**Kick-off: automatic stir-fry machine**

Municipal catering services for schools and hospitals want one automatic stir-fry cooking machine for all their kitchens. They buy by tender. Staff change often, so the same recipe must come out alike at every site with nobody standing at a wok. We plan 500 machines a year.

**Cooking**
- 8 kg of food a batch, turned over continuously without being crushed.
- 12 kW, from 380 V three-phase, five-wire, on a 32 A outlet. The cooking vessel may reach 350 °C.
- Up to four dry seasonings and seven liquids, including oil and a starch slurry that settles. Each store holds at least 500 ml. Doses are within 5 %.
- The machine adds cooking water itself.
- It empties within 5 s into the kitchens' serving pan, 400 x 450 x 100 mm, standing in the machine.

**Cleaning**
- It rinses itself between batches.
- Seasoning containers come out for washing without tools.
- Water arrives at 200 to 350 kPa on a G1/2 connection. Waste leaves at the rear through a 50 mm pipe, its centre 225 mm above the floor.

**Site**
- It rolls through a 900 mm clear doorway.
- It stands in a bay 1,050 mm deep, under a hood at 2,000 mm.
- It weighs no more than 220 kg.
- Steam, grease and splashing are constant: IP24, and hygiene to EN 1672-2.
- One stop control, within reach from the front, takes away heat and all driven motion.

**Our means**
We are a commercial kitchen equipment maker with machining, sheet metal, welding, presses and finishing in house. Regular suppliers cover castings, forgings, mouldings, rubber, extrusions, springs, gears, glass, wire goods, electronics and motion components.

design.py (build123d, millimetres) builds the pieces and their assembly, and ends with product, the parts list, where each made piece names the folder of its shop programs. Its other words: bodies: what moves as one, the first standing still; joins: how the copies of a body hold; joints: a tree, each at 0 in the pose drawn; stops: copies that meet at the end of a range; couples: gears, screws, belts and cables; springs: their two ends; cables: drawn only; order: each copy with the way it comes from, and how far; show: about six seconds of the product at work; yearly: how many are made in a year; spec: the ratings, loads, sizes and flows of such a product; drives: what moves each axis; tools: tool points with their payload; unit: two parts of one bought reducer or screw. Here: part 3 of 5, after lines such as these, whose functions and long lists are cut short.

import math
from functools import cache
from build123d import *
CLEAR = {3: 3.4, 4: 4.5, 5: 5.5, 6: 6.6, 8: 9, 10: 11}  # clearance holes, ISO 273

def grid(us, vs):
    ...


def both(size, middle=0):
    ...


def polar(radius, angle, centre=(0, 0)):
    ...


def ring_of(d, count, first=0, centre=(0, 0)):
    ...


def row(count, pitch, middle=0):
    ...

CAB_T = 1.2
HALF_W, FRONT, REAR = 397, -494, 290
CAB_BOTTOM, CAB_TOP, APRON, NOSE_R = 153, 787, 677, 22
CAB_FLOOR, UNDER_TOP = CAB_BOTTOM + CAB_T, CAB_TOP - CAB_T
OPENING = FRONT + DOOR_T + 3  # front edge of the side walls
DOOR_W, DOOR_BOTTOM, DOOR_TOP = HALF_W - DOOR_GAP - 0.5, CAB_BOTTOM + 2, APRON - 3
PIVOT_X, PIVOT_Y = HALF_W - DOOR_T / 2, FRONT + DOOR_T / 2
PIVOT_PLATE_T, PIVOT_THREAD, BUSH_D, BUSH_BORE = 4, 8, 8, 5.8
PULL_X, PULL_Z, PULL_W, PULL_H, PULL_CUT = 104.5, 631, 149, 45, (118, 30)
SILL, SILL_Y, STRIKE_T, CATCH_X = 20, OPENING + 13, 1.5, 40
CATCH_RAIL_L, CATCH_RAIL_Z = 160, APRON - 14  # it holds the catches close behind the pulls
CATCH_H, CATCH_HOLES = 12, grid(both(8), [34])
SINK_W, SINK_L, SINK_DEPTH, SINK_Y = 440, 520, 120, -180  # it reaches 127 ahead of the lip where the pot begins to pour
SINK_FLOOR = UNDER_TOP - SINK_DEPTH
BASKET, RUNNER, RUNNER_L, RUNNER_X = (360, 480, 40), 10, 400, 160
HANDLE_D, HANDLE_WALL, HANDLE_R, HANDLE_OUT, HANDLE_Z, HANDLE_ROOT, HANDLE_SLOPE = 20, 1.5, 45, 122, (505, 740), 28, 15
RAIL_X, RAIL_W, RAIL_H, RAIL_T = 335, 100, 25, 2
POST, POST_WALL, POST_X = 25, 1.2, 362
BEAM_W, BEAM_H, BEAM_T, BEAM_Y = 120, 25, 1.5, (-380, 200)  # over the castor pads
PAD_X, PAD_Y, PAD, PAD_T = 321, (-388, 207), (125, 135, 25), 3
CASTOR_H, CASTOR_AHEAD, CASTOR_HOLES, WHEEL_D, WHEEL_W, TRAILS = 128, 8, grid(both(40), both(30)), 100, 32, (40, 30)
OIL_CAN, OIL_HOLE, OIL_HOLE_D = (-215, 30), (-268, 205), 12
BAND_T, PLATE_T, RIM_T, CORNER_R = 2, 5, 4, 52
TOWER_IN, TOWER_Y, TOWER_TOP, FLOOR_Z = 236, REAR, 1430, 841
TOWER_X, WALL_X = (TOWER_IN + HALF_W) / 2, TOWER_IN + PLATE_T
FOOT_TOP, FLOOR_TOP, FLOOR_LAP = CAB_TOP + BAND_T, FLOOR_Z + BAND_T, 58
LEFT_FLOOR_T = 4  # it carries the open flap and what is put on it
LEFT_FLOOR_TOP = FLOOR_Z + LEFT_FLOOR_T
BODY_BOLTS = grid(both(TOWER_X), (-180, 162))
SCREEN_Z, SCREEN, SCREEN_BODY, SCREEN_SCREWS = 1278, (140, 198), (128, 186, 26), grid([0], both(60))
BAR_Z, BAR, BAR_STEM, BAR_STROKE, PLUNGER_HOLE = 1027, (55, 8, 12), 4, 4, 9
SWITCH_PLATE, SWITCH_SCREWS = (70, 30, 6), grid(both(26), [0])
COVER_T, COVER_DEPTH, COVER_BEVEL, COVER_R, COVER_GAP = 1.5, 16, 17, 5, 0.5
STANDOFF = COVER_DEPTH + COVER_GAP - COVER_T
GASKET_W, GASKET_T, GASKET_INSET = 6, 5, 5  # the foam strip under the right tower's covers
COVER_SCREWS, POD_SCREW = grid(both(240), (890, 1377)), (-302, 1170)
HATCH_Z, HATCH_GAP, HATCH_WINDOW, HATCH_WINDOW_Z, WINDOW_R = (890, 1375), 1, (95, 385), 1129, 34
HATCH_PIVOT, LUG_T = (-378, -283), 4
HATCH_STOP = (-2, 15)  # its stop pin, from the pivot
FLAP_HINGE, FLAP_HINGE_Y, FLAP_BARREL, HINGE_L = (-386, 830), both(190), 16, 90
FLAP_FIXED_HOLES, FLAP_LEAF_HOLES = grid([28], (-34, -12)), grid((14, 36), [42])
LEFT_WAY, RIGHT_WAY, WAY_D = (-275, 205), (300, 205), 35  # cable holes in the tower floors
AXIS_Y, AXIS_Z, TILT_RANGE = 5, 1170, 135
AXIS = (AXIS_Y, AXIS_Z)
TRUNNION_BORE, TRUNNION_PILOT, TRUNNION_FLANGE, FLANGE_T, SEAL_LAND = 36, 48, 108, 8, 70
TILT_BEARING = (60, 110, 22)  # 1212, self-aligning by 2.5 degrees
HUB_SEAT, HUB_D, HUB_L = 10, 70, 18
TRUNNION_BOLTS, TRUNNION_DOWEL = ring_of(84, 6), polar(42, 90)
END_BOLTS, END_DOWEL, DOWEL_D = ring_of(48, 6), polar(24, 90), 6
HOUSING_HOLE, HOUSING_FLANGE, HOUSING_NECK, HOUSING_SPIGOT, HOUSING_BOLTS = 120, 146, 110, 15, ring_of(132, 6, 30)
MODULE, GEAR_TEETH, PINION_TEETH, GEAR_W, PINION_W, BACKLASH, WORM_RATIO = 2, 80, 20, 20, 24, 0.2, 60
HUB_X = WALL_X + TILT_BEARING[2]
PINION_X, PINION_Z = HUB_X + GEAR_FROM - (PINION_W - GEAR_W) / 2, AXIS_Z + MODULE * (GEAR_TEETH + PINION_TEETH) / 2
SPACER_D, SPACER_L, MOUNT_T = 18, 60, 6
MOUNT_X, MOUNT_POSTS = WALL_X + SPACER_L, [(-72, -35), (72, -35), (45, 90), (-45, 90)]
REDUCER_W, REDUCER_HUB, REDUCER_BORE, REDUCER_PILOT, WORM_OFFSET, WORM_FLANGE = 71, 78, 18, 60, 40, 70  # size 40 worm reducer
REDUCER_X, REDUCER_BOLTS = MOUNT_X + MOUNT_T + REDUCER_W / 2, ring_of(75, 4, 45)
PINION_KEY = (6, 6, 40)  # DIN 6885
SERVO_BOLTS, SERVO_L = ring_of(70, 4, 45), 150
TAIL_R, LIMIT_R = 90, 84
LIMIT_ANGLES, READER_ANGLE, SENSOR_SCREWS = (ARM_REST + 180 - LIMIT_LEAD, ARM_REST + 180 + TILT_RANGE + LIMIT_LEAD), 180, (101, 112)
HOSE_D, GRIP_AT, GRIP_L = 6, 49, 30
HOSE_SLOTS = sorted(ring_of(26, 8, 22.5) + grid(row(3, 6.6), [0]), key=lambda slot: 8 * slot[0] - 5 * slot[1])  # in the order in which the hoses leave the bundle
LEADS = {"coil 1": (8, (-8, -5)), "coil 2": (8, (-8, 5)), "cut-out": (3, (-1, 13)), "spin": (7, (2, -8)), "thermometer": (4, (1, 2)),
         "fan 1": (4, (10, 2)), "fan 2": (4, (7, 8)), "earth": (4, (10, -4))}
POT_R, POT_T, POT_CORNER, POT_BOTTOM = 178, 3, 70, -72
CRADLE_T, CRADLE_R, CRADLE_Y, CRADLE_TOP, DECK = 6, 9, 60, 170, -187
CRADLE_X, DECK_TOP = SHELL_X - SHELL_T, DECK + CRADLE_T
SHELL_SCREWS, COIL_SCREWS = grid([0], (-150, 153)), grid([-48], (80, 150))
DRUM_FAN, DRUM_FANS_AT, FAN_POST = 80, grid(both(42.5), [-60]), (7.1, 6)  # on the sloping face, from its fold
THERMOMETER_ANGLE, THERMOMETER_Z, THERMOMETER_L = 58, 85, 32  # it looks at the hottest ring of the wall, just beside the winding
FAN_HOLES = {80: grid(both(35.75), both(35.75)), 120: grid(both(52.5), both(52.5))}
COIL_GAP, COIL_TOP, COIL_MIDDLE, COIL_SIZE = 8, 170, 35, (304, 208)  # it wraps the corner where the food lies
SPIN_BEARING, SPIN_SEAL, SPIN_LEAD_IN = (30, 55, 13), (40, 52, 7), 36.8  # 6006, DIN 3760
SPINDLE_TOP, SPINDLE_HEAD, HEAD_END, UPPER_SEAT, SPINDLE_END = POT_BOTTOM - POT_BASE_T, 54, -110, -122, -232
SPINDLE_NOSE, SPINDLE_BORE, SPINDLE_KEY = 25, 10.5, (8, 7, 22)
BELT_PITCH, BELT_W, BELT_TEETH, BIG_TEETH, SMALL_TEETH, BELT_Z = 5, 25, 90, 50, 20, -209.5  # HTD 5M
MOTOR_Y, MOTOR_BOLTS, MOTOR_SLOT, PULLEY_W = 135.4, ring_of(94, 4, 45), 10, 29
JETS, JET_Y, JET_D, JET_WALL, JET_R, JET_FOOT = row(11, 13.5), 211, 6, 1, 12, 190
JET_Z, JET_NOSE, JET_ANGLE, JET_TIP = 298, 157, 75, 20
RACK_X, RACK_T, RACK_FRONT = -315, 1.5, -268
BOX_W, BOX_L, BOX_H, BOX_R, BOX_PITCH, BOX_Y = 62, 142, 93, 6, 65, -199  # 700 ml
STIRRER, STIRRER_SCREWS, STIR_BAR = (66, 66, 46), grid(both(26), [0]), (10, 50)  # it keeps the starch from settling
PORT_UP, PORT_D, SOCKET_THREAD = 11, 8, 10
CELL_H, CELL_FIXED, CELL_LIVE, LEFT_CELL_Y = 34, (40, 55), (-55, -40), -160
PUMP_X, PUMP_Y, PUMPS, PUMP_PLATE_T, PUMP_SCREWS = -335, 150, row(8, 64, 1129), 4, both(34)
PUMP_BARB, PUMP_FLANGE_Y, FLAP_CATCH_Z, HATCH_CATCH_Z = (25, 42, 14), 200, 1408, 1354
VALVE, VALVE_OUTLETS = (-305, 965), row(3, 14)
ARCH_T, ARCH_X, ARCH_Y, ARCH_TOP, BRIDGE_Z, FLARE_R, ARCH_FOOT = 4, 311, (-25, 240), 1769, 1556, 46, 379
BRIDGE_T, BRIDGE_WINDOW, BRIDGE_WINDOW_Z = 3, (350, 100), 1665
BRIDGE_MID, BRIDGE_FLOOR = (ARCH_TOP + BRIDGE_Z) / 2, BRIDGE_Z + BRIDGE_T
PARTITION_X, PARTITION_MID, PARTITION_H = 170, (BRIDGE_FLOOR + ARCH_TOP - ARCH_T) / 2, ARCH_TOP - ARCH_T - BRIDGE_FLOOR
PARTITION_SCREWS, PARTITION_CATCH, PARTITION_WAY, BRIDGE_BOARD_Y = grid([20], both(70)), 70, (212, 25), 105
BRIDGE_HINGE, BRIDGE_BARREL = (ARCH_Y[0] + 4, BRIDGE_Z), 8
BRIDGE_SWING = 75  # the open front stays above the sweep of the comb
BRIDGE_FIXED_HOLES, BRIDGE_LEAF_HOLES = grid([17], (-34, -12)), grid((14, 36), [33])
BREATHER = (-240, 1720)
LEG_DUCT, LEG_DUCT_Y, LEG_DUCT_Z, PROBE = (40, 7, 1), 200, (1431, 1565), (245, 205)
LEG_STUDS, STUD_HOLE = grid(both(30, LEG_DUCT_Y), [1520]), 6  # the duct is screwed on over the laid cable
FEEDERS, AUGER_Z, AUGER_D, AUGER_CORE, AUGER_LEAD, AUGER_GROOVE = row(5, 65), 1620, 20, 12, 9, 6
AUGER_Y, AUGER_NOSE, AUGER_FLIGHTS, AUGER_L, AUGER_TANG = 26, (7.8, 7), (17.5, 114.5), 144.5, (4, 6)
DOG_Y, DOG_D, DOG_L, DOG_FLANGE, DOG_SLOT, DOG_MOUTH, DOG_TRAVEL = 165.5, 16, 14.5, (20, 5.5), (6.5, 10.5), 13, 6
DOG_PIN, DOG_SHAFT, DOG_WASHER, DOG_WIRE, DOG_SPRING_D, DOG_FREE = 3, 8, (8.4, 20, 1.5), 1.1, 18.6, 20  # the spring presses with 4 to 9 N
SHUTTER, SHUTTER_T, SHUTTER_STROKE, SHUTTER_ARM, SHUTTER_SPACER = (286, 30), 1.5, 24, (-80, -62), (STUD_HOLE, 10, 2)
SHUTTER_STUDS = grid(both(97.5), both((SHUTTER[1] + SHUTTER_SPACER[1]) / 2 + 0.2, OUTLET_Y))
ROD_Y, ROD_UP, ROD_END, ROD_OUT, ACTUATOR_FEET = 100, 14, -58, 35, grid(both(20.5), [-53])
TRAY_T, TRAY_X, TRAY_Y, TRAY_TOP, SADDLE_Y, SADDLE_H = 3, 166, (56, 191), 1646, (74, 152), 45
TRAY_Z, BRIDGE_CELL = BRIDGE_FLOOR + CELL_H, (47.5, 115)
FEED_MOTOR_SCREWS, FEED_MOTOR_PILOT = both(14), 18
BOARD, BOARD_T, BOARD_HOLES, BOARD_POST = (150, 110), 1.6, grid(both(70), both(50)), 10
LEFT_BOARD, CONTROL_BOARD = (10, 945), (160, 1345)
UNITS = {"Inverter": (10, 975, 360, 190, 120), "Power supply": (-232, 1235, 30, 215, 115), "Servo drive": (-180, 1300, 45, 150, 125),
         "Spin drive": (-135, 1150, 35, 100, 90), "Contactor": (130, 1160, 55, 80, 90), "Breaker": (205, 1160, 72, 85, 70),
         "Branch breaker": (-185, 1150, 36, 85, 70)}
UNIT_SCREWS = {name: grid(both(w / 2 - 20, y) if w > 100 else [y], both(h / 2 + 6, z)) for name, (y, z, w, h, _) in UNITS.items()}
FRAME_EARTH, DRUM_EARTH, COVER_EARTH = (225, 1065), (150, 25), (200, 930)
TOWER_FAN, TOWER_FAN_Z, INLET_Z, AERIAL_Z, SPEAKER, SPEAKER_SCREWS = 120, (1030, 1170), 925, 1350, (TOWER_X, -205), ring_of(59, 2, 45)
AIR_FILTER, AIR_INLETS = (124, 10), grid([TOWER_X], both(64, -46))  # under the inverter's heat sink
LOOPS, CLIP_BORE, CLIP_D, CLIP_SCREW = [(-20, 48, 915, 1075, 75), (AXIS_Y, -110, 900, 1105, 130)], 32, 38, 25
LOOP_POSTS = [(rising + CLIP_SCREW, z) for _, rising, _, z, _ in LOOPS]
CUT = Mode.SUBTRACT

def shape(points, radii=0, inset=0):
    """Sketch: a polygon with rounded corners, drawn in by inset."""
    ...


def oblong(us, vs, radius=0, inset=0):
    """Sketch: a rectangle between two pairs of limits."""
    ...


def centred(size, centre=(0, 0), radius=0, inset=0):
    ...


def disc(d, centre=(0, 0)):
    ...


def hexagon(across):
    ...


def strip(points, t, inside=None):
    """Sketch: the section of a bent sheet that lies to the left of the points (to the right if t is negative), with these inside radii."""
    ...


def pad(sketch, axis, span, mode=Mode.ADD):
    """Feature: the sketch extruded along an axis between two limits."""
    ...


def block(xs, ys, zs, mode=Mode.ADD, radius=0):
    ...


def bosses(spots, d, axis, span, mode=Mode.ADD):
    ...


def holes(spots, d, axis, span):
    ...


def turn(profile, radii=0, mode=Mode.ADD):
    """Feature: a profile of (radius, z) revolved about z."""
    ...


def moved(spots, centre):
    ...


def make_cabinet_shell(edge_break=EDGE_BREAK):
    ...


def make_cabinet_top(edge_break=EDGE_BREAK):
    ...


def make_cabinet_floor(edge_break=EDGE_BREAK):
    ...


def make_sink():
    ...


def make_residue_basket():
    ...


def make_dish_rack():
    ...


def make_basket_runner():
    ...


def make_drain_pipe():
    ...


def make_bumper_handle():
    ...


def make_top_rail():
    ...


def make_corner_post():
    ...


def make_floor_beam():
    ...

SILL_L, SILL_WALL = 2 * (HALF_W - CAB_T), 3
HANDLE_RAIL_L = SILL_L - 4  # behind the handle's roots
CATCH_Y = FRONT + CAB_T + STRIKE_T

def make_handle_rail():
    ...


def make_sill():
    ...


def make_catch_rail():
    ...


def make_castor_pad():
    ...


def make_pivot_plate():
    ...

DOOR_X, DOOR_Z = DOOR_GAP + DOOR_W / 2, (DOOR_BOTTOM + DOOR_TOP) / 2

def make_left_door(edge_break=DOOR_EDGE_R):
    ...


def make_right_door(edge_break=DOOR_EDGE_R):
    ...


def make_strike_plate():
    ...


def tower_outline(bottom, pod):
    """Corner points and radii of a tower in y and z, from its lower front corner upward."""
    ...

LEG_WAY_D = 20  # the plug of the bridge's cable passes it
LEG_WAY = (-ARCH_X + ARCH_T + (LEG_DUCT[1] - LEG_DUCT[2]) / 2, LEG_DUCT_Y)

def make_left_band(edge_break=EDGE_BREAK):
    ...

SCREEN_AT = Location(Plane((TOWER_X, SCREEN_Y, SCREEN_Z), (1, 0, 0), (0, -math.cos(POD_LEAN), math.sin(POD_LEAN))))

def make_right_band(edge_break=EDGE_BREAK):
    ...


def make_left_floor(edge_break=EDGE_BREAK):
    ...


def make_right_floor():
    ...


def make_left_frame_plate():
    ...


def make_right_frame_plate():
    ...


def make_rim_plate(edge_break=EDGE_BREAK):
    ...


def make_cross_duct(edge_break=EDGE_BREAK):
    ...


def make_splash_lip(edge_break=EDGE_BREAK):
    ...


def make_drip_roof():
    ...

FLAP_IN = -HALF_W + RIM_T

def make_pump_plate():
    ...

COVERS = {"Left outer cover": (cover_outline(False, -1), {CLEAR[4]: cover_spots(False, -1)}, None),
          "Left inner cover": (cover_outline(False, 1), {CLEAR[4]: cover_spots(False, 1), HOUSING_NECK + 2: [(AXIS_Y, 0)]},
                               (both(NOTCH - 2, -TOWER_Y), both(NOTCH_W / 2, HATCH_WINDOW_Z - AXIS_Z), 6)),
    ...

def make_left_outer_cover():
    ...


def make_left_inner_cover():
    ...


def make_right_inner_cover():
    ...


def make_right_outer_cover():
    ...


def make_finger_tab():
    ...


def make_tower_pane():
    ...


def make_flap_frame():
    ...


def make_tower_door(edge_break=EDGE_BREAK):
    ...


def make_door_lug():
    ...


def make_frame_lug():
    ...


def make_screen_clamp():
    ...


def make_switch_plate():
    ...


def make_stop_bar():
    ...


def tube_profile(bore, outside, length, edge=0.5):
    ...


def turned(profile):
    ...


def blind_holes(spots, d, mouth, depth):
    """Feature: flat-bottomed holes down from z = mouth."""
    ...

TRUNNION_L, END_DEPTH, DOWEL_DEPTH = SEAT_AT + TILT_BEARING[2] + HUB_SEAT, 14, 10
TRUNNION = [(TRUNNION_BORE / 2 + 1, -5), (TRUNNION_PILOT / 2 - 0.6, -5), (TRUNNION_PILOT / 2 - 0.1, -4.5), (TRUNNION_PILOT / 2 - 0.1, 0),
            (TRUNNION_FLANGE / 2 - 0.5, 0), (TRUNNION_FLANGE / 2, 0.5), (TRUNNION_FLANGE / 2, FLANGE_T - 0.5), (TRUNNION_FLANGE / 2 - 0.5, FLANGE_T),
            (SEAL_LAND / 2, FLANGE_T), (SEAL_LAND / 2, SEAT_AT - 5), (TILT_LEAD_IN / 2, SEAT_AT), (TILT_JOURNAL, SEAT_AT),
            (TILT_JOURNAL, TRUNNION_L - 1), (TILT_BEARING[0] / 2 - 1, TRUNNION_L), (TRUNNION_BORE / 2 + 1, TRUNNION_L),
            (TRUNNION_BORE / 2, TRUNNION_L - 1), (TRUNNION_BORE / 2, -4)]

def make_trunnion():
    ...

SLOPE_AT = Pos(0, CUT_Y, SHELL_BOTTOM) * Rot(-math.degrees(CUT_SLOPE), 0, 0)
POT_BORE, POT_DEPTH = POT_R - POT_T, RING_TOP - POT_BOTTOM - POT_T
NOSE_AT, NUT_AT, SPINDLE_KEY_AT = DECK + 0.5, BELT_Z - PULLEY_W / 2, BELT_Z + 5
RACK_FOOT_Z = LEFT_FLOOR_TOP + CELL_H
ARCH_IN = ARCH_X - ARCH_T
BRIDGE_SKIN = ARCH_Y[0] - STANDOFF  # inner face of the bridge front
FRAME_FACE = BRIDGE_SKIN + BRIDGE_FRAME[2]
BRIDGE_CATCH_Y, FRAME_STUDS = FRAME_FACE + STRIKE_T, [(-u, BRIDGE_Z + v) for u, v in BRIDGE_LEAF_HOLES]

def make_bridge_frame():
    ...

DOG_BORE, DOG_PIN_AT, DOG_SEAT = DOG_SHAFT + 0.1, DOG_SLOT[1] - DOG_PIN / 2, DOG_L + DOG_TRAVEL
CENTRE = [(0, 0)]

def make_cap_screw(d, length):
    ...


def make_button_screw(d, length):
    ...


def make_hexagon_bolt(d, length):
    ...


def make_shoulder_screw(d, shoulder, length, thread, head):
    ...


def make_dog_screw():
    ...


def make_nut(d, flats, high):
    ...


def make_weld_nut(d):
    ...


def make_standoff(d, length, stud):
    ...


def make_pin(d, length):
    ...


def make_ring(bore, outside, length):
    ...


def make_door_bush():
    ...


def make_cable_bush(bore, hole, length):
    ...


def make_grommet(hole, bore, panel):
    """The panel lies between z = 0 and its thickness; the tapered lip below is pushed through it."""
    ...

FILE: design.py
@cache
def make_loop_clip():
    """The bundle runs along y; the screw stands at the origin."""
    with BuildPart() as clip:
        bosses([(-CLIP_SCREW, CLIP_D / 2)], CLIP_D, "Y", both(7.5))
        block((-CLIP_SCREW, 7.5), both(7.5), (0, 2))
        holes([(-CLIP_SCREW, CLIP_D / 2)], CLIP_BORE, "Y", both(7.5))
        holes(CENTRE, 6.4, "Z", (0, 2))
    return clip.part


@cache
def make_spring_washer(bore, outside, t):
    with BuildPart() as washer:
        turn(tube_profile(bore, outside, t, 0.1))
        block((0, outside), both(0.2), (0, t), CUT)
    return washer.part


@cache
def make_cover_gasket():
    """Self-adhesive foam strip round the right tower; the cover's bevel squeezes its outer edge by a third."""
    outline = tower_outline(FLOOR_Z, True)
    with BuildPart() as gasket:
        pad(shape(*outline, GASKET_INSET), "X", both(GASKET_T / 2))
        pad(shape(*outline, GASKET_INSET + GASKET_W), "X", both(GASKET_T / 2), CUT)
    return gasket.part


def cable_grip(ways):
    """Each way is slit to the rim, so that the insert goes round lines that already have their plugs."""
    with BuildPart() as insert:
        bosses(CENTRE, TRUNNION_BORE + 0.8, "Z", (0, GRIP_L))
        for d, (y, z) in ways:
            holes([(y, z)], d - 0.2, "Z", (0, GRIP_L))
            pad(Pos(y, z) * Rot(0, 0, math.degrees(math.atan2(z, y)) if z else 0) * oblong((0, TRUNNION_BORE), both(0.15)), "Z", (0, GRIP_L), CUT)
    return insert.part


@cache
def make_hose_grip():
    return cable_grip([(HOSE_D, spot) for spot in HOSE_SLOTS])


@cache
def make_cable_grip():
    return cable_grip(LEADS.values())


# ---- Bought fittings
AXLE_Z = WHEEL_D / 2 - CASTOR_H


@cache
def make_castor_plate():
    with BuildPart() as plate:
        block(both(50), both(42.5), (-3, 0), radius=7)
        holes(CASTOR_HOLES, CLEAR[8], "Z", (-3, 0))
        turn([(0, -3), (22, -3), (25, -8), (6, -8), (6, -16.2), (9, -16.2), (9, -19), (0, -19)])  # upper race and king pin
    return plate.part


def castor_fork(trail, levelling):
    with BuildPart() as fork:
        pad(shape([(-26, -13), (48, -13), (48, -30), (trail + 12, AXLE_Z - 12), (trail - 16, AXLE_Z - 12), (-26, -32)], [0, 0, 6, 10, 10, 8]), "X", both(22))
        block(both(19.5), both(80), (-CASTOR_H, -16), CUT)
        bosses(CENTRE, 54, "Z", (-13, -8.1))
        holes(CENTRE, 12.2, "Z", (-17, 0))
        bosses([(trail, AXLE_Z)], 10, "X", both(26))
        pad(shape([(44, -15), (76, -16), (108, -13.5), (108, -16), (76, -19), (74, -34), (66, -34), (60, -24), (44, -24)]), "X", both(19.5))  # brake pedal
        if levelling:
            block(both(12), (-29, -12), (-26, -13), radius=5)
            bosses([(0, -19)], 8, "Z", (6 - CASTOR_H, -20))
            bosses([(0, -19)], 28, "Z", (0.5 - CASTOR_H, 7 - CASTOR_H))
    return fork.part


@cache
def make_rear_castor_fork():
    return castor_fork(TRAILS[1], False)


@cache
def make_front_castor_fork():
    return castor_fork(TRAILS[0], True)


@cache
def make_castor_wheel():
    half = [(5.1, 19.3), (12, 19.3), (12, 8), (34, 8), (36, WHEEL_W / 2), (WHEEL_D / 2, WHEEL_W / 2)]
    with BuildPart() as wheel:
        turn(half + [(r, -z) for r, z in half[::-1]], [0, 0, 0, 0, 0, 7, 7, 0, 0, 0, 0, 0])
    return wheel.part


@cache
def make_door_pull():
    with BuildPart() as pull:
        pad(centred((PULL_W, PULL_H), radius=1), "Z", (-1.5, 0))
        pad(centred(PULL_CUT, radius=1.5, inset=0.1), "Z", (0, 18))
        for side in (-1, 1):  # snap barbs behind the sheet
            y = side * PULL_CUT[1] / 2
            pad(shape([(y - side, CAB_T), (y + side * 0.4, CAB_T), (y - side * 0.2, 6), (y - side, 6)]), "X", both(15))
        pad(centred(PULL_CUT, radius=5, inset=2.5), "Z", (-1.5, 16), CUT)
    return pull.part


@cache
def make_magnetic_catch():
    with BuildPart() as catch:
        block(both(14), (2, 39), (0, CATCH_H), radius=2)
        block(both(12), (0, 2), (3, 9))
        holes(CATCH_HOLES, CLEAR[3], "Z", (0, CATCH_H))
    return catch.part


def knuckle(d, fixed, swing=90):
    """Feature: one half of a friction hinge's barrel along y, with a dog that stops it shut and open."""
    if fixed:
        bosses(CENTRE, d, "Y", (-HINGE_L / 2, 0))
        bosses(CENTRE, d / 2, "Y", (0, HINGE_L / 2 - 5))
        pad(disc(d) & shape([(0, 0), *(polar(d, angle) for angle in (0, -50, swing - 180))]), "Y", (0, 4))
    else:
        bosses(CENTRE, d, "Y", (0.1, HINGE_L / 2))
        holes(CENTRE, d / 2 + 0.06, "Y", (0, HINGE_L / 2 - 4.9))
        pad(oblong(both(d), (-d, 0)), "Y", (0, 4.1), CUT)


@cache
def make_flap_hinge_base():
    top = FLOOR_Z - FLAP_HINGE[1]
    with BuildPart() as base:
        knuckle(FLAP_BARREL, True)
        block((-4, 36), (-HINGE_L / 2, 0), (top - 6, top))
        holes(FLAP_FIXED_HOLES, 4, "Z", (0, top))
    return base.part

@cache
def make_flap_hinge_leaf():
    x = FLAP_IN - FLAP_HINGE[0]
    with BuildPart() as leaf:
        block((x, x + 4), (6, HINGE_L / 2 - 1), (0, 50))
        knuckle(FLAP_BARREL, False)
        holes(FLAP_LEAF_HOLES, 4, "X", both(10))
    return leaf.part


@cache
def make_bridge_hinge_base():
    with BuildPart() as base:
        knuckle(BRIDGE_BARREL, True, BRIDGE_SWING)
        block((0, 24), (-HINGE_L / 2, 0), (BRIDGE_T, BRIDGE_T + 5))
        holes(BRIDGE_FIXED_HOLES, 4, "Z", (0, 10))
    return base.part


@cache
def make_bridge_hinge_leaf():
    x = FRAME_FACE - BRIDGE_HINGE[0]
    with BuildPart() as leaf:
        pad(shape([(-3.2, 1.5), (x + 3, 17), (x, 22), (x, 40), (x + 3, 40), (x + 3, 23), (0, 3.5)]), "Y", (6, HINGE_L / 2))
        knuckle(BRIDGE_BARREL, False)
        holes(BRIDGE_LEAF_HOLES, CLEAR[4], "X", both(5, x))
    return leaf.part


@cache
def make_oil_can():
    with BuildPart() as can:
        block(both(80), both(100), (0, 260), radius=25)
        fillet(can.edges().group_by(Axis.Z)[-1], 20)
        bosses([(0, 50)], 50, "Z", (260, 285))
        pad(strip([(-70, 255), (-70, 295), (5, 295), (5, 255)], -12, 8), "X", both(10))
    return can.part


@cache
def make_nozzle():
    return turned([(JET_D / 2, -8), (5, -8), (3.6, 2), (1.5, 2), (1.5, 0), (JET_D / 2, 0)])


BARB_L = 14


@cache
def make_hose_barb():
    return turned([(1.6, -BARB_L), (2, -BARB_L), (2.6, 4 - BARB_L), (2.1, 4 - BARB_L), (2.1, -2), (4.5, -2), (4.5, 6), (JET_D / 2, 6), (JET_D / 2, 0), (1.6, 0)])


@cache
def make_box_coupling():
    return turned([(2, -13), (PORT_D / 2, -13), (PORT_D / 2, -3), (3.2, -3), (3.2, 8), (2.7, 9), (2, 9)])


@cache
def make_rack_coupling():
    r = SOCKET_THREAD / 2
    return turned([(3.25, 0.5), (5.25, -1.5), (7, -1.5), (7, 0), (r, 0), (r, 12), (2.5, 12), (2.5, 22), (1.5, 22), (1.5, 9.5), (3.25, 9.5)])


@cache
def make_water_valve():
    with BuildPart() as valve:
        block(both(24), both(40), (-32, 0), radius=4)
        bosses(grid([0], row(3, 27)), 25, "Z", (-64, -32))  # solenoids
        bosses([(x, -16) for x in VALVE_OUTLETS], 5, "Y", (40, 54))
        bosses(CENTRE, 21, "Z", (0, 14))  # G1/2
        bosses(CENTRE, 12, "Z", (14, 36))
        holes(CENTRE, 8, "Z", (-10, 36))
    return valve.part


# ---- Bought drives
@cache
def make_reducer_housing():
    """Output along z, worm along x."""
    worm = [(WORM_OFFSET, 0)]
    with BuildPart() as housing:
        block(both(50), (-50, 71), both(REDUCER_W / 2), radius=10)
        pad([oblong(both(60), both(1.5, y)) for y in row(4, 9, 45)], "Z", (REDUCER_W / 2 - 4, REDUCER_W / 2), CUT)  # cooling ribs
        bosses(CENTRE, REDUCER_PILOT, "Z", both(REDUCER_W / 2 + 2.5))
        bosses(worm, 44, "X", (50, WORM_FLANGE))
        pad(centred((60, 60), worm[0], 4), "X", (WORM_FLANGE - 10, WORM_FLANGE))
        holes(CENTRE, 64, "Z", both(11))
        holes(CENTRE, 30.1, "Z", both(REDUCER_HUB))
        holes(worm, 20.1, "X", (-40, WORM_FLANGE))
        holes(worm, 50, "X", (WORM_FLANGE - 3.5, WORM_FLANGE))
        holes(moved(SERVO_BOLTS, worm[0]), 5, "X", (WORM_FLANGE - 10, WORM_FLANGE))
        holes(REDUCER_BOLTS, 6, "Z", (-REDUCER_W / 2, 13 - REDUCER_W / 2))
    return housing.part


@cache
def make_reducer_wheel():
    with BuildPart() as wheel:
        bosses(CENTRE, 30, "Z", both(REDUCER_HUB / 2))
        bosses(CENTRE, 59, "Z", both(10.9))
        holes(CENTRE, REDUCER_BORE, "Z", both(REDUCER_HUB))
        block((0, 11.8), both(PINION_KEY[0] / 2), both(REDUCER_HUB), CUT)
    return wheel.part


@cache
def make_reducer_worm():
    with BuildPart() as worm:
        bosses(CENTRE, 20, "Z", (0.1 - 40 - WORM_FLANGE, -4))
        holes(CENTRE, 14, "Z", (-30, 0))
        block((0, 9.3), both(2.5), (-30, 0), CUT)
    return worm.part


@cache
def make_servo_motor():
    with BuildPart() as motor:
        pad(centred((60, 60), radius=4), "Z", (0, 7))
        pad(shape([polar(32, 90 * k + side * 20) for k in range(4) for side in (-1, 1)], 2), "Z", (7, SERVO_L))
        bosses(CENTRE, 49.95, "Z", (-3, 0))
        pad(centred((20, 16), (0, 36)), "Z", (70, 90))  # power and brake plug
        pad(centred((20, 16), (0, 36)), "Z", (122, 142))  # encoder plug
        holes(SERVO_BOLTS, CLEAR[5], "Z", (0, 7))
        holes(CENTRE, 14.1, "Z", (-3, 12))
        holes(CENTRE, 31, "Z", (11.9, 80.1))
    return motor.part


@cache
def make_servo_rotor():
    with BuildPart() as rotor:
        turn([(0, -30), (7, -30), (7, 12), (15, 12), (15, 80), (0, 80)])
        block((0, 9), both(2.5), (-28, -8))  # key 5 x 5
    return rotor.part


@cache
def make_spin_motor():
    with BuildPart() as motor:
        pad(centred((80, 80), radius=6), "Z", (0, 45))
        turn([(0, 45), (38, 45), (38, 96), (34, 100), (0, 100)])
        bosses(CENTRE, 34, "Z", (-2, 0))
        block((30, 46), both(10), (60, 80))  # plug
        holes(MOTOR_BOLTS, 6, "Z", (0, 14))
        holes(CENTRE, 12.1, "Z", (-2, 10))
        holes(CENTRE, 30, "Z", (9.9, 20.1))
    return motor.part


@cache
def make_spin_motor_shaft():
    end = NUT_AT - DECK_TOP
    with BuildPart() as shaft:
        turn([(0, end), (6, end), (6, 10), (14, 10), (14, 20), (0, 20)])
        block((0, 7.5), both(2), (end + 2, end + 27))  # key 4 x 4
    return shaft.part


def pitch_radius(teeth):
    return teeth * BELT_PITCH / math.tau


BELT_LAND, BELT_BACK = 0.57, 1.2  # inside and outside the pitch line


def pulley(teeth, bore, key, hub):
    r, half = pitch_radius(teeth) - BELT_LAND, PULLEY_W / 2
    with BuildPart() as wheel:
        turn([(bore / 2, -half), (r + 3, -half), (r + 3, 1.5 - half), (r, 1.5 - half), (r, half - 1.5), (r + 3, half - 1.5), (r + 3, half),
              (hub / 2, half), (hub / 2, DECK - BELT_Z), (bore / 2, DECK - BELT_Z)])
        holes(ring_of(2 * r - 1.2, teeth), 3.1, "Z", both(half - 1.5))
        block((0, bore / 2 + key[1]), both(key[0] / 2), both(PULLEY_W), CUT)
    return wheel.part


@cache
def make_spindle_pulley():
    return pulley(BIG_TEETH, SPINDLE_NOSE, (SPINDLE_KEY[0], 3.3), 37)


@cache
def make_motor_pulley():
    with BuildPart() as wheel:
        add(pulley(SMALL_TEETH, 12, (4, 1.8), 26))
        holes([(0, DECK - BELT_Z - 4)], 4, "Y", (0, 20))  # set screw
    return wheel.part


def belt_outline(offset):
    big, small = pitch_radius(BIG_TEETH) + offset, pitch_radius(SMALL_TEETH) + offset
    lean = math.degrees(math.asin((big - small) / MOTOR_Y))
    a, b, c, d = polar(big, lean), polar(small, lean, (0, MOTOR_Y)), polar(small, 180 - lean, (0, MOTOR_Y)), polar(big, 180 - lean)
    return Face(Wire([Edge.make_line(a, b), Edge.make_three_point_arc(b, (0, MOTOR_Y + small), c), Edge.make_line(c, d), Edge.make_three_point_arc(d, (0, -big), a)]))


@cache
def make_timing_belt():
    """Its teeth are left off."""
    with BuildPart() as belt:
        pad(belt_outline(BELT_BACK), "Z", both(BELT_W / 2))
        pad(belt_outline(-BELT_LAND), "Z", both(BELT_W / 2), CUT)
    return belt.part


@cache
def make_pump():
    """Head toward +z, barbs toward +x."""
    with BuildPart() as pump:
        block(both(40), both(28), (0, 3), radius=4)
        block(both(28), both(28), (3, 42), radius=8)
        block(both(21), both(21), (-48, 0), radius=4)  # NEMA 17
        bosses([(y, PUMP_BARB[0]) for y in both(PUMP_BARB[2])], 5, "X", (28, PUMP_BARB[1]))
        holes(grid(PUMP_SCREWS, [0]), CLEAR[4], "Z", (0, 3))
        holes(CENTRE, 46, "Z", (14.9, 36))
        holes(CENTRE, 5.1, "Z", (-48, 15))
        holes(CENTRE, 30, "Z", (36, 42))
    return pump.part


@cache
def make_pump_rotor():
    with BuildPart() as rotor:
        turn([(0, -47), (2.5, -47), (2.5, 15), (18, 15), (18, 18), (0, 18)])
        bosses(ring_of(27, 3), 13, "Z", (18, 33))  # rollers
    return rotor.part


@cache
def make_stirrer():
    high = STIRRER[2]
    with BuildPart() as case:
        pad(centred(STIRRER, radius=6), "Z", (0, high))
        block(both(8), both(STIRRER[1]), (0, 3), CUT)
        holes(CENTRE, 52, "Z", (high - 10.1, high - 1.9))
        holes(CENTRE, 4.1, "Z", (0, high - 10))
        holes(STIRRER_SCREWS, 4, "Z", (0, 9))
    return case.part


@cache
def make_stirrer_rotor():
    top = STIRRER[2] - 2
    return turned([(0, 10.1), (2, 10.1), (2, top - 8), (25, top - 8), (25, top), (0, top)])


@cache
def make_stir_bar():
    d, length = STIR_BAR
    with BuildPart() as bar:
        turn([(0, -length / 2), (d / 2, -length / 2), (d / 2, length / 2), (0, length / 2)], [0, 4, 4, 0])
    return bar.part


@cache
def make_feed_motor():
    with BuildPart() as motor:
        bosses(CENTRE, 36, "Z", (0, 27))
        block(both(21), both(21), (27, 61), radius=4)  # NEMA 17
        bosses(CENTRE, FEED_MOTOR_PILOT, "Z", (-2, 0))
        holes(grid(FEED_MOTOR_SCREWS, [0]), 3, "Z", (0, 7))
        holes(CENTRE, 10.1, "Z", (-2, 8))
        holes(CENTRE, 16, "Z", (7.9, 14.1))
    return motor.part


@cache
def make_feed_motor_shaft():
    end, shoulder = AUGER_Y + AUGER_L + 0.5 - TRAY_Y[1], DOG_Y + DOG_SEAT + DOG_WASHER[2] - TRAY_Y[1]
    with BuildPart() as shaft:
        turn([(0, end), (DOG_SHAFT / 2 - 0.5, end), (DOG_SHAFT / 2, end + 0.5), (DOG_SHAFT / 2, shoulder), (5, shoulder), (5, 8), (7.5, 8), (7.5, 14), (0, 14)])
        holes([(0, DOG_Y + DOG_PIN_AT - TRAY_Y[1])], DOG_PIN, "Y", both(DOG_SHAFT))
    return shaft.part


@cache
def make_shutter_actuator():
    with BuildPart() as case:
        block(both(ROD_UP), both(ROD_UP), (-70, -36))  # NEMA 11
        bosses(CENTRE, 20, "Z", (-36, 0))
        block(both(27), (-ROD_UP, 2 - ROD_UP), (-65, -41))
        holes(ACTUATOR_FEET, STUD_HOLE, "Y", (-ROD_UP, 0))
        holes(CENTRE, 6.1, "Z", (-69, 0))
        holes(CENTRE, 10.1, "Z", (-34, SHUTTER_STROKE - 30))
    return case.part


@cache
def make_shutter_rod():
    return turned([(0, -66), (3, -66), (3, -34), (5, -34), (5, -30), (3, -30), (3, ROD_OUT), (2, ROD_OUT), (2, ROD_OUT + 8.5), (1.5, ROD_OUT + 9), (0, ROD_OUT + 9)])


# ---- Bought electrics
COIL_TERMINAL = ((170, 198), (-95, -76), (-14, 22))
THERMOMETER_WAY = (*polar(1, THERMOMETER_ANGLE - 90), 0)
THERMOMETER_AT = Location(Plane((*polar(POT_R + COIL_GAP, THERMOMETER_ANGLE - 90), THERMOMETER_Z), (0, 0, 1), THERMOMETER_WAY))


def saddle_of(gap, t, half_angle, top):
    """A layer so far from the pot's wall and corner, centred on -y."""
    r, z = POT_R + gap, POT_BOTTOM - gap
    layer = strip([(POT_BORE - POT_CORNER - 2, z), (r, z), (r, top)], -t, POT_CORNER + POT_T + gap)
    section = Rot(0, 0, -90 - half_angle) * (Plane.XZ * layer)
    return Solid.revolve(section, 2 * half_angle, Axis.Z)


@cache
def make_coil_former():
    inside = CRADLE_X - CRADLE_T
    with BuildPart() as former:
        add(saddle_of(COIL_GAP, 4, 64, COIL_TOP))
        for side in (-1, 1):
            ear = [(166, -88), (inside, -88), (inside, -38), (inside - 5, -38), (inside - 5, -72), (172, -80)]
            pad(shape([(side * x, y) for x, y in ear]), "Z", (62, 168))
        block(*COIL_TERMINAL)
        extrude(THERMOMETER_AT * Pos(0, 0, 2) * disc(20), amount=12)
        extrude(THERMOMETER_AT * Pos(0, 0, -1) * disc(12), amount=15, mode=CUT)
        holes(COIL_SCREWS, CLEAR[5], "X", both(inside))
    return former.part


@cache
def make_coil_winding():
    middle = (0, COIL_MIDDLE)
    with BuildPart() as winding:
        for k in range(6):
            pad(centred(COIL_SIZE, middle, 85, 13 * k), "Y", (-POT_R - 30, -60))
            pad(centred(COIL_SIZE, middle, 85, 13 * k + 10), "Y", (-POT_R - 30, -60), CUT)
        pad(oblong(both(4), (COIL_MIDDLE + 32, COIL_MIDDLE + 100)), "Y", (-POT_R - 30, -60))  # cross-over between the turns
        add(saddle_of(COIL_GAP + 4, 5, 63, COIL_TOP), mode=Mode.INTERSECT)
    return winding.part


@cache
def make_ferrite_bar():
    with BuildPart() as bar:
        add(saddle_of(COIL_GAP + 9, 6, 2.4, COIL_MIDDLE + COIL_SIZE[1] / 2))
    return bar.part


@cache
def make_fan(size):
    with BuildPart() as fan:
        pad(centred((size, size), radius=4), "Z", (0, 25))
        holes(CENTRE, size - 4, "Z", (0, 25))
        bosses(CENTRE, 0.42 * size, "Z", (0, 24))
        pad([Rot(0, 0, 45 + 90 * k) * oblong((0, size / 2), both(1.5)) for k in range(4)], "Z", (0, 3))
        pad([Rot(0, 0, 360 * k / 7) * shape([(10, 0), (0.46 * size, -0.05 * size), (0.44 * size, 0.13 * size), (10, 8)]) for k in range(7)], "Z", (12, 14))
        holes(FAN_HOLES[size], CLEAR[4], "Z", (0, 25))
    return fan.part


@cache
def make_air_filter():
    """Its slats fall outward and overlap; the mat behind them is left off."""
    size, deep = AIR_FILTER
    with BuildPart() as louvre:
        block(both(size / 2), both(size / 2), (0, deep), radius=5)
        pad([shape([(y, 0), (y + 8, 0), (y + 8 - deep, deep), (y - deep, deep)]) for y in row(10, 10, 1)], "X", both(47), CUT)
        blind_holes(FAN_HOLES[TOWER_FAN], 4, deep - 1, deep - 1)
    return louvre.part


@cache
def make_pot_thermometer():
    with BuildPart() as sensor:
        turn([(0, 2), (4, 2), (4, 0), (6, 0), (6, 14), (7, 14), (7, THERMOMETER_L), (0, THERMOMETER_L)])
        pad(hexagon(14), "Z", (14, 19))
    return sensor.part


@cache
def make_fume_probe():
    with BuildPart() as probe:
        turn([(0, -14), (4, -14), (4.5, -7), (6, -7), (6, 18), (0, 18)])
        pad(hexagon(18), "Z", (-6, 0))
    return probe.part


def tilt_sensor(head):
    """It stands on the frame plate; x is the radius from the tilt axis."""
    with BuildPart() as sensor:
        block((76, 118), both(9), (0, 8), radius=2)
        block((76, 94), both(9), (8, head[2][1]), radius=2)
        block(*head)
        holes(grid(SENSOR_SCREWS, [0]), CLEAR[3], "Z", (0, 8))
    return sensor.part


@cache
def make_limit_switch():
    return tilt_sensor((both(6, LIMIT_R), both(6), (8, TILT_BEARING[2] + HUB_L - 1.5)))


@cache
def make_encoder_head():
    return tilt_sensor(((46, 80), both(7), (TILT_BEARING[2] + 4, TILT_BEARING[2] + 14)))


@cache
def make_load_cell():
    with BuildPart() as cell:
        block(both(65), both(15), (6, CELL_H - 6))
        block((30, 65), both(15), (0, 6))
        block((-65, -30), both(15), (CELL_H - 6, CELL_H))
        holes(grid(both(9), [CELL_H / 2]), 18.5, "Y", both(15))
        holes(grid(CELL_LIVE, [0]), CLEAR[5], "Z", (0, CELL_H))
        holes(grid(CELL_FIXED, [0]), 5, "Z", (0, 14))
    return cell.part


@cache
def make_touch_screen():
    with BuildPart() as screen:
        pad(centred(SCREEN, radius=7), "Z", (0, 1.1))
        pad(centred(SCREEN_BODY, radius=3), "Z", (-SCREEN_BODY[2], 0))
        holes(SCREEN_SCREWS, 4, "Z", (-SCREEN_BODY[2], 8 - SCREEN_BODY[2]))
    return screen.part


BAR_AT = 20  # from the face of the switch


@cache
def make_stop_switch():
    with BuildPart() as switch:
        block(both(33), both(15), (-3, 0), radius=3)
        block(both(18), both(15), (-39, -3), radius=3)
        holes(SWITCH_SCREWS, CLEAR[4], "Z", (-3, 0))
        holes(CENTRE, 8.1, "Z", (-5, 0))
        block(both(7), both(7), (-10 - BAR_STROKE, -5), CUT)
    return switch.part


@cache
def make_stop_plunger():
    with BuildPart() as plunger:
        block(both(6.95), both(6.95), (-10, -5))
        turn([(0, -5), (4, -5), (4, BAR_AT), (BAR_STEM / 2, BAR_AT), (BAR_STEM / 2, BAR_AT + 5), (1.5, BAR_AT + 5.5), (0, BAR_AT + 5.5)])
    return plunger.part


@cache
def make_unit(name):
    y, z, wide, high, deep = UNITS[name]
    with BuildPart() as unit:
        block(both(wide / 2), both(high / 2 + 12), (0, 2))
        block(both(wide / 2), both(high / 2), (2, deep), radius=2)
        holes(moved(UNIT_SCREWS[name], (-y, -z)), CLEAR[4], "Z", (0, 2))
        if name == "Inverter":  # heat sink, its channels upright over the floor's air inlet
            pad([oblong(both(3.5, u), (10, 70)) for u in row(34, 10)], "Y", both(high / 2), CUT)
        else:  # terminal recesses
            pad([oblong(both(wide / 2 - 4), both(6, v)) for v in both(high / 2 - 12)], "Z", (deep - 6, deep), CUT)
    return unit.part


@cache
def make_mains_inlet():
    with BuildPart() as inlet:
        block(both(26), (-75, 22), (0, 61), radius=6)
        bosses([(0, 28)], 34, "Y", (-132, -75))  # cable entry
        bosses(CENTRE, 32, "Z", (-14, 0))
    return inlet.part


@cache
def make_aerial():
    with BuildPart() as aerial:
        turn([(0, -9), (3, -9), (3, 0), (6, 0), (6, 16), (0, 16)])
        bosses([(0, 11)], 6, "Y", (0, 55))
    return aerial.part


@cache
def make_breather():
    with BuildPart() as breather:
        turn([(2.5, -8), (6, -8), (6, 5), (5, 5), (5, 29), (4, 30), (2.5, 30)])
        pad(hexagon(15) - disc(5), "Z", (0, 5))
    return breather.part


@cache
def make_leg_seal():
    with BuildPart() as seal:
        block((0, 18), both(LEG_DUCT[0] / 2 + 1), (0, 12))
        block((0, 5), both(4), (0, 12), CUT)
    return seal.part


@cache
def make_speaker():
    with BuildPart() as speaker:
        block(both(26), both(26), (0, 2), radius=5)
        turn([(0, 2), (23, 2), (14, 14), (14, 24), (0, 24)])
        turn([(0, 0), (21, 0), (0, 9)], mode=CUT)
        holes(SPEAKER_SCREWS, CLEAR[3], "Z", (0, 2))
    return speaker.part


# ---- Places
PX, NX, PY, NY, PZ, NZ = (1, 0, 0), (-1, 0, 0), (0, 1, 0), (0, -1, 0), (0, 0, 1), (0, 0, -1)
SIDES = ((-1, NX), (1, PX))


def at(x=0, y=0, z=0, up=PZ, across=None):
    """A piece's place; if it lies on its side, its y points upward."""
    return Location(Plane((x, y, z), across or {PX: PY, NX: NY, PY: NX}.get(up, PX), up))


def on(up, level, spots, across=None):
    """Places on the face that looks along up."""
    k = [abs(c) for c in up].index(1)
    return [at(*spot[:k], level, *spot[k:], up, across) for spot in spots]


def within(frames, places):
    return [frame * place for frame in frames for place in places]


def leaning(x, y, z, draft):
    """A place on the drafted front of a box."""
    return at(x, y, z, (0, -math.cos(math.radians(draft)), -math.sin(math.radians(draft))))


def tab_on(cover_at, top):
    return cover_at * at(0, top, 0, (0, COVER_DEPTH, COVER_BEVEL))


PADS = grid(both(PAD_X), PAD_Y)
CASTORS = [at(x, y + CASTOR_AHEAD, CASTOR_H) for x, y in PADS]
FORKS = [place * Rot(0, 0, 180 * (k % 2)) for k, place in enumerate(CASTORS)]
WHEELS = [place * at(0, TRAILS[k % 2], AXLE_Z, PX) for k, place in enumerate(FORKS)]
PIVOTS = grid(both(PIVOT_X), [PIVOT_Y])
CATCHES = [*on(NZ, CATCH_RAIL_Z, grid(both(CATCH_X), [CATCH_Y]), NX), at(-WALL_X, -TOWER_Y + BAND_T, HATCH_CATCH_Z, NX, PZ),
           at(PARTITION_X + BRIDGE_T, BRIDGE_CATCH_Y, PARTITION_MID + PARTITION_CATCH, PX, NZ), at(FLAP_IN, PUMP_FLANGE_Y, FLAP_CATCH_Z, NY, NZ)]
STRIKES = [*on(PY, FRONT + CAB_T, grid(both(CATCH_X), [CATCH_RAIL_Z - CATCH_H / 2])),
           at(PARTITION_X + BRIDGE_T + CATCH_H / 2, FRAME_FACE, PARTITION_MID + PARTITION_CATCH, PY)]
FLAP_AT, BRIDGE_FRONT_AT = at(-HALF_W - COVER_GAP, 0, AXIS_Z, NX), at(0, ARCH_Y[0] - COVER_GAP, BRIDGE_MID, NY)
REAR_COVER_SCREWS = [(x, z + BRIDGE_MID) for x, z in COVERS["Bridge rear cover"][1][CLEAR[4]]]
COVER_POSTS = [*on(PX, -TOWER_IN, COVER_SCREWS), *on(NX, TOWER_IN, [*COVER_SCREWS, POD_SCREW]), *on(PX, HALF_W, [*COVER_SCREWS, POD_SCREW]),
               *on(NX, -HALF_W, COVER_SCREWS), *on(PY, ARCH_Y[1], REAR_COVER_SCREWS)]
FLAP_HINGES, BRIDGE_HINGE_AT = [at(FLAP_HINGE[0], y, FLAP_HINGE[1]) for y in FLAP_HINGE_Y], at(0, *BRIDGE_HINGE, PZ, PY)
SWITCH_AT = at(TOWER_X, -TOWER_Y + BAND_T + SWITCH_PLATE[2], BAR_Z, NY)
TRUNNIONS = [at(side * CRADLE_X, *AXIS, up) for side, up in SIDES]
HOUSINGS = [at(side * WALL_X, *AXIS, up) for side, up in SIDES]
LEFT_HUB, RIGHT_HUB = [at(side * HUB_X, *AXIS, up) for side, up in SIDES]
PINION_AT = at(PINION_X, AXIS_Y, PINION_Z, PX) * Rot(0, 0, 180 / PINION_TEETH)
REDUCER_AT, SERVO_AT = at(REDUCER_X, AXIS_Y, PINION_Z, PX), at(REDUCER_X, AXIS_Y + WORM_FLANGE, PINION_Z + WORM_OFFSET, PY)
MOUNT_AT = at(MOUNT_X, AXIS_Y, PINION_Z, PX)
MOUNT_SEATS = within([MOUNT_AT], on(PZ, MOUNT_T, MOUNT_POSTS) + on(NZ, -SPACER_L - PLATE_T, MOUNT_POSTS))
SENSORS = [at(-WALL_X, *AXIS, NX, (0, *polar(1, angle))) for angle in (*LIMIT_ANGLES, READER_ANGLE)]
DRUM = at(0, *AXIS)
MOTOR_AT = DRUM * at(0, MOTOR_Y, DECK_TOP)
SPIN_SEATS = within([DRUM], [at(z=DECK), at(z=UPPER_SEAT - SPIN_BEARING[2])])
DRUM_FANS = within([DRUM * SLOPE_AT], on(PZ, FAN_POST[1], DRUM_FANS_AT))
TOWER_FANS = on(NY, TOWER_Y - BAND_T, grid([TOWER_X], TOWER_FAN_Z))
AIR_FILTERS = on(PY, TOWER_Y, grid([TOWER_X], TOWER_FAN_Z)) + on(NZ, FLOOR_Z, AIR_INLETS)
JET_WAY = (0, *polar(1, 180 + JET_ANGLE))
CELLS = [at(RACK_X, LEFT_CELL_Y, LEFT_FLOOR_TOP, PZ, PY), at(*BRIDGE_CELL, BRIDGE_FLOOR)]
PUMPS_AT = on(NX, PUMP_X, grid([PUMP_Y], PUMPS))
STIRRER_AT = at(RACK_X, BOX_Y, RACK_FOOT_Z + PLATE_T)
FEEDS_AT = on(PY, TRAY_Y[1], grid(FEEDERS, [AUGER_Z]))
DOGS_AT = on(PY, DOG_Y, grid(FEEDERS, [AUGER_Z]))
ACTUATOR_AT, SHUTTER_LID = at(ROD_END - ROD_OUT, ROD_Y, BRIDGE_FLOOR + ROD_UP, PX), BRIDGE_FLOOR + SHUTTER_SPACER[2]
BRIDGE_STUDS = [*on(PZ, BRIDGE_FLOOR, SHUTTER_STUDS + [(ROD_END - ROD_OUT + z, ROD_Y + u) for u, z in ACTUATOR_FEET]), *on(PX, -ARCH_IN, LEG_STUDS)]
BRIDGE_WASHERS = [place * at(z=t) for place, t in zip(BRIDGE_STUDS[4:], (2, 2, LEG_DUCT[2], LEG_DUCT[2]))]
BRIDGE_NUTS = on(PZ, SHUTTER_LID + SHUTTER_T, SHUTTER_STUDS) + within(BRIDGE_WASHERS, [at(z=0.8)])
BREATHER_AT = at(BREATHER[0], ARCH_Y[1] + COVER_GAP + COVER_DEPTH, BREATHER[1], PY)
BOARDS = [at(-WALL_X - BOARD_POST, *LEFT_BOARD, NX), at(-PARTITION_X - BRIDGE_T - BOARD_POST, BRIDGE_BOARD_Y, PARTITION_MID, NX),
          at(WALL_X + BOARD_POST, *CONTROL_BOARD, PX)]
GRIP_UP, STARCH_GRIP_UP, DRY_GRIP_UP, BOX_FRONT = 47, 62, 71, BOX_Y - BOX_L / 2
EARTHS = [at(WALL_X, *FRAME_EARTH, PX, PZ), DRUM * at(*DRUM_EARTH, DECK_TOP), at(HALF_W + STANDOFF - 0.8, *COVER_EARTH, NX, PZ)]
UNIT_AT = {name: at(WALL_X, *sizes[:2], PX) for name, sizes in UNITS.items()}
CLIPS = [at(side * (WALL_X + loop[-1]), *post, up, PY) for (side, up), loop, post in zip(SIDES, LOOPS, LOOP_POSTS)]

if __name__ == "__main__":
    assembly = Compound(children=[
        at(z=CAB_BOTTOM) * make_cabinet_floor(),  # Cabinet floor-1
        at() * make_cabinet_shell(),  # Cabinet shell-1
        at() * make_cabinet_top(),  # Cabinet top-1
        at(0, SINK_Y, SINK_FLOOR) * make_sink(),  # Sink-1
        at(0, SINK_Y, SINK_FLOOR + CAB_T + RUNNER) * make_residue_basket(),  # Residue basket-1
        *[at(x, SINK_Y, SINK_FLOOR + CAB_T + RUNNER / 2) * make_basket_runner() for x in both(RUNNER_X)],  # Basket runner
        at(0, SINK_Y, SINK_FLOOR + CAB_T + RUNNER + BASKET[2]) * make_dish_rack(),  # Dish rack-1
        at(0, SINK_Y, SINK_FLOOR) * make_drain_pipe(),  # Drain pipe-1
        at(y=REAR) * make_bumper_handle(),  # Bumper handle-1
        *[at(x, 0, UNDER_TOP) * make_top_rail() for x in both(RAIL_X)],  # Top rail
        *[p * make_corner_post() for p in on(PZ, CAB_FLOOR, grid(both(POST_X), PAD_Y))],  # Corner post
        *[at(0, y, CAB_FLOOR) * make_floor_beam() for y in BEAM_Y],  # Floor beam
        *[at(-HANDLE_RAIL_L / 2, REAR - CAB_T - POST / 2, z, PX) * make_handle_rail() for z in HANDLE_Z],  # Handle rail
        at(-SILL_L / 2, SILL_Y, CAB_FLOOR + SILL / 2, PX) * make_sill(),  # Sill-1
        at(-CATCH_RAIL_L / 2, OPENING + SILL / 2, CATCH_RAIL_Z + SILL / 2, PX) * make_catch_rail(),  # Catch rail-1
        *[p * make_castor_pad() for p in on(PZ, CASTOR_H, PADS)],  # Castor pad
        *[p * make_weld_nut(8) for p in within(CASTORS, on(PZ, PAD_T, CASTOR_HOLES))],  # Castor nut
        *[p * make_hexagon_bolt(8, 16) for p in within(CASTORS, on(NZ, -3, CASTOR_HOLES))],  # Castor bolt

        *[p * make_castor_plate() for p in CASTORS[0::2]],  # Front castor plate
        *[p * make_front_castor_fork() for p in FORKS[0::2]],  # Front castor fork
        *[p * make_castor_wheel() for p in WHEELS[0::2]],  # Front castor wheel
        *[p * make_castor_plate() for p in CASTORS[1::2]],  # Rear castor plate
        *[p * make_rear_castor_fork() for p in FORKS[1::2]],  # Rear castor fork
        *[p * make_castor_wheel() for p in WHEELS[1::2]],  # Rear castor wheel
        *[p * make_pivot_plate() for p in on(PZ, CAB_BOTTOM - PIVOT_PLATE_T, PIVOTS) + on(PZ, APRON + CAB_T, PIVOTS)],  # Pivot plate
        at(-DOOR_X, FRONT, DOOR_Z, PY, PX) * make_left_door(),  # Left door-1
        at(DOOR_X, FRONT, DOOR_Z, PY, PX) * make_right_door(),  # Right door-1
        *[p * make_door_pull() for p in on(PY, FRONT, grid(both(PULL_X), [PULL_Z]))],  # Door pull
        *[p * make_door_bush() for p in on(PZ, DOOR_BOTTOM, PIVOTS) + on(NZ, DOOR_TOP, PIVOTS)],  # Door bush
        *[p * make_dog_screw() for p in on(NZ, CAB_BOTTOM, PIVOTS) + on(PZ, APRON, PIVOTS)],  # Door pivot
        *[p * make_strike_plate() for p in STRIKES],  # Strike plate
        *[p * make_magnetic_catch() for p in CATCHES[:4]],  # Magnetic catch
        CATCHES[4] * make_magnetic_catch(),  # Flap catch-1
        *[p * make_cap_screw(3, 18) for p in within(CATCHES, on(PZ, CATCH_H, CATCH_HOLES))],  # Catch screw
        at(*OIL_CAN, CAB_FLOOR) * make_oil_can(),  # Oil can-1
        at() * make_left_band(),  # Left band-1
        at() * make_right_band(),  # Right band-1
        at() * make_left_floor(),  # Left floor-1
        at() * make_right_floor(),  # Right floor-1
        at(-WALL_X) * make_left_frame_plate(),  # Left frame plate-1
        at(TOWER_IN) * make_right_frame_plate(),  # Right frame plate-1
        at(HALF_W - RIM_T) * make_rim_plate(),  # Rim plate-1
        at() * make_pump_plate(),  # Pump plate-1
        at() * make_cross_duct(),  # Cross duct-1
        at() * make_splash_lip(),  # Splash lip-1
        at(-WALL_X, LEFT_BOARD[0], LEFT_BOARD[1] + BOARD[1] / 2 + 6) * make_drip_roof(),  # Drip roof-1
        at(*LEFT_WAY, FLOOR_Z) * make_grommet(WAY_D, 28, LEFT_FLOOR_T),  # Left floor grommet-1
        at(*RIGHT_WAY, FLOOR_Z) * make_grommet(WAY_D, 28, BAND_T),  # Floor grommet-1
        at(*OIL_HOLE, CAB_TOP) * make_grommet(OIL_HOLE_D, 8, BAND_T),  # Oil grommet-1
        at(*LEG_WAY, TOWER_TOP - BAND_T) * make_cable_bush(7.2, LEG_WAY_D, BAND_T),  # Leg bush-1
        *[p * make_weld_nut(10) for p in on(PZ, FOOT_TOP, BODY_BOLTS)],  # Body nut
        *[p * make_hexagon_bolt(10, 16) for p in on(NZ, UNDER_TOP - RAIL_T, BODY_BOLTS)],  # Body bolt
        at(-TOWER_IN + COVER_GAP, 0, AXIS_Z, PX) * make_left_inner_cover(),  # Left inner cover-1
        at(TOWER_IN - COVER_GAP, 0, AXIS_Z, NX) * make_right_inner_cover(),  # Right inner cover-1
        at(HALF_W + COVER_GAP, 0, AXIS_Z, PX) * make_right_outer_cover(),  # Right outer cover-1
        FLAP_AT * make_left_outer_cover(),  # Left outer cover-1
        *[p * make_standoff(4, STANDOFF, 5) for p in COVER_POSTS],  # Cover standoff
        *[p * at(z=STANDOFF + COVER_T) * make_button_screw(4, 8) for p in COVER_POSTS],  # Cover screw
        at(-HALF_W) * make_flap_frame(),  # Flap frame-1
        *[p * make_flap_hinge_base() for p in FLAP_HINGES],  # Flap hinge base
        *[p * make_flap_hinge_leaf() for p in FLAP_HINGES],  # Flap hinge leaf
        *[p * make_button_screw(4, 10) for p in within(FLAP_HINGES, on(PZ, LEFT_FLOOR_TOP - FLAP_HINGE[1], FLAP_FIXED_HOLES))],  # Flap base screw
        *[p * make_button_screw(4, 8) for p in within(FLAP_HINGES, on(NX, -HALF_W - FLAP_HINGE[0], FLAP_LEAF_HOLES))],  # Flap leaf screw
        *[p * make_finger_tab() for p in (tab_on(FLAP_AT, TOWER_TOP - AXIS_Z), tab_on(BRIDGE_FRONT_AT, ARCH_TOP - BRIDGE_MID))],  # Finger tab
        at(y=-TOWER_Y) * make_tower_door(),  # Tower door-1
        at(-TOWER_X, -TOWER_Y + BAND_T, HATCH_WINDOW_Z, PY) * make_tower_pane(),  # Tower pane-1
        *[at(*HATCH_PIVOT, z) * make_frame_lug() for z in (HATCH_Z[0] - LUG_T, HATCH_Z[1])],  # Frame lug
        *[at(*HATCH_PIVOT, z) * make_door_lug() for z in (HATCH_Z[0], HATCH_Z[1] - LUG_T - 0.2)],  # Door lug
        *[at(*HATCH_PIVOT, z, up) * make_shoulder_screw(4, 5, 4.2, 4, 8) for z, up in zip(HATCH_Z, (PZ, NZ))],  # Tower door pivot
        *[at(*HATCH_PIVOT, z) * at(*HATCH_STOP) * make_pin(DOWEL_D, 10) for z in (HATCH_Z[0] - LUG_T, HATCH_Z[1] + LUG_T - 10)],  # Door stop pin
        SCREEN_AT * make_touch_screen(),  # Touch screen-1
        SCREEN_AT * make_screen_clamp(),  # Screen clamp-1
        *[p * make_button_screw(4, 8) for p in within([SCREEN_AT], on(NZ, -SCREEN_BODY[2] - BAND_T, SCREEN_SCREWS))],  # Screen screw
        SWITCH_AT * make_stop_switch(),  # Stop switch-1
        SWITCH_AT * make_stop_plunger(),  # Stop plunger-1
        SWITCH_AT * at(z=BAR_AT) * make_stop_bar(),  # Stop bar-1
        SWITCH_AT * make_switch_plate(),  # Switch plate-1
        *[p * make_cap_screw(4, 8) for p in within([SWITCH_AT], on(NZ, -3, SWITCH_SCREWS))],  # Switch screw
        at(y=BRIDGE_SKIN) * make_bridge_frame(),  # Bridge frame-1
        *[p * make_pin(4, 12) for p in on(PY, BRIDGE_SKIN, FRAME_STUDS)],  # Hinge stud
        *[p * make_nut(4, 7, 3.2) for p in on(PY, FRAME_FACE + 3, FRAME_STUDS)],  # Stud nut
        *[p * make_trunnion() for p in TRUNNIONS],  # Trunnion
        *[p * make_cap_screw(6, 14) for p in within(TRUNNIONS, on(PZ, FLANGE_T, TRUNNION_BOLTS))],  # Trunnion screw
        *[p * at(*TRUNNION_DOWEL, -CRADLE_T) * make_pin(DOWEL_D, 14) for p in TRUNNIONS],  # Trunnion dowel
        *[p * at(*END_DOWEL, TRUNNION_L - DOWEL_DEPTH) * make_pin(DOWEL_D, 16) for p in TRUNNIONS],  # Hub dowel
        TRUNNIONS[0] * at(z=GRIP_AT) * make_hose_grip(),  # Hose grip-1
        TRUNNIONS[1] * at(z=GRIP_AT) * make_cable_grip(),  # Cable grip-1
        *[p * at(z=TRUNNION[0][1]) * make_ring(TRUNNION_BORE - 2, TRUNNION_BORE - 0.1, GRIP_AT - TRUNNION[0][1]) for p in TRUNNIONS],  # Cable sleeve
        *[p * at(z=-PLATE_T - STANDOFF) * make_ring(HOUSING_NECK, 126, STANDOFF) for p in HOUSINGS],  # Hub gasket
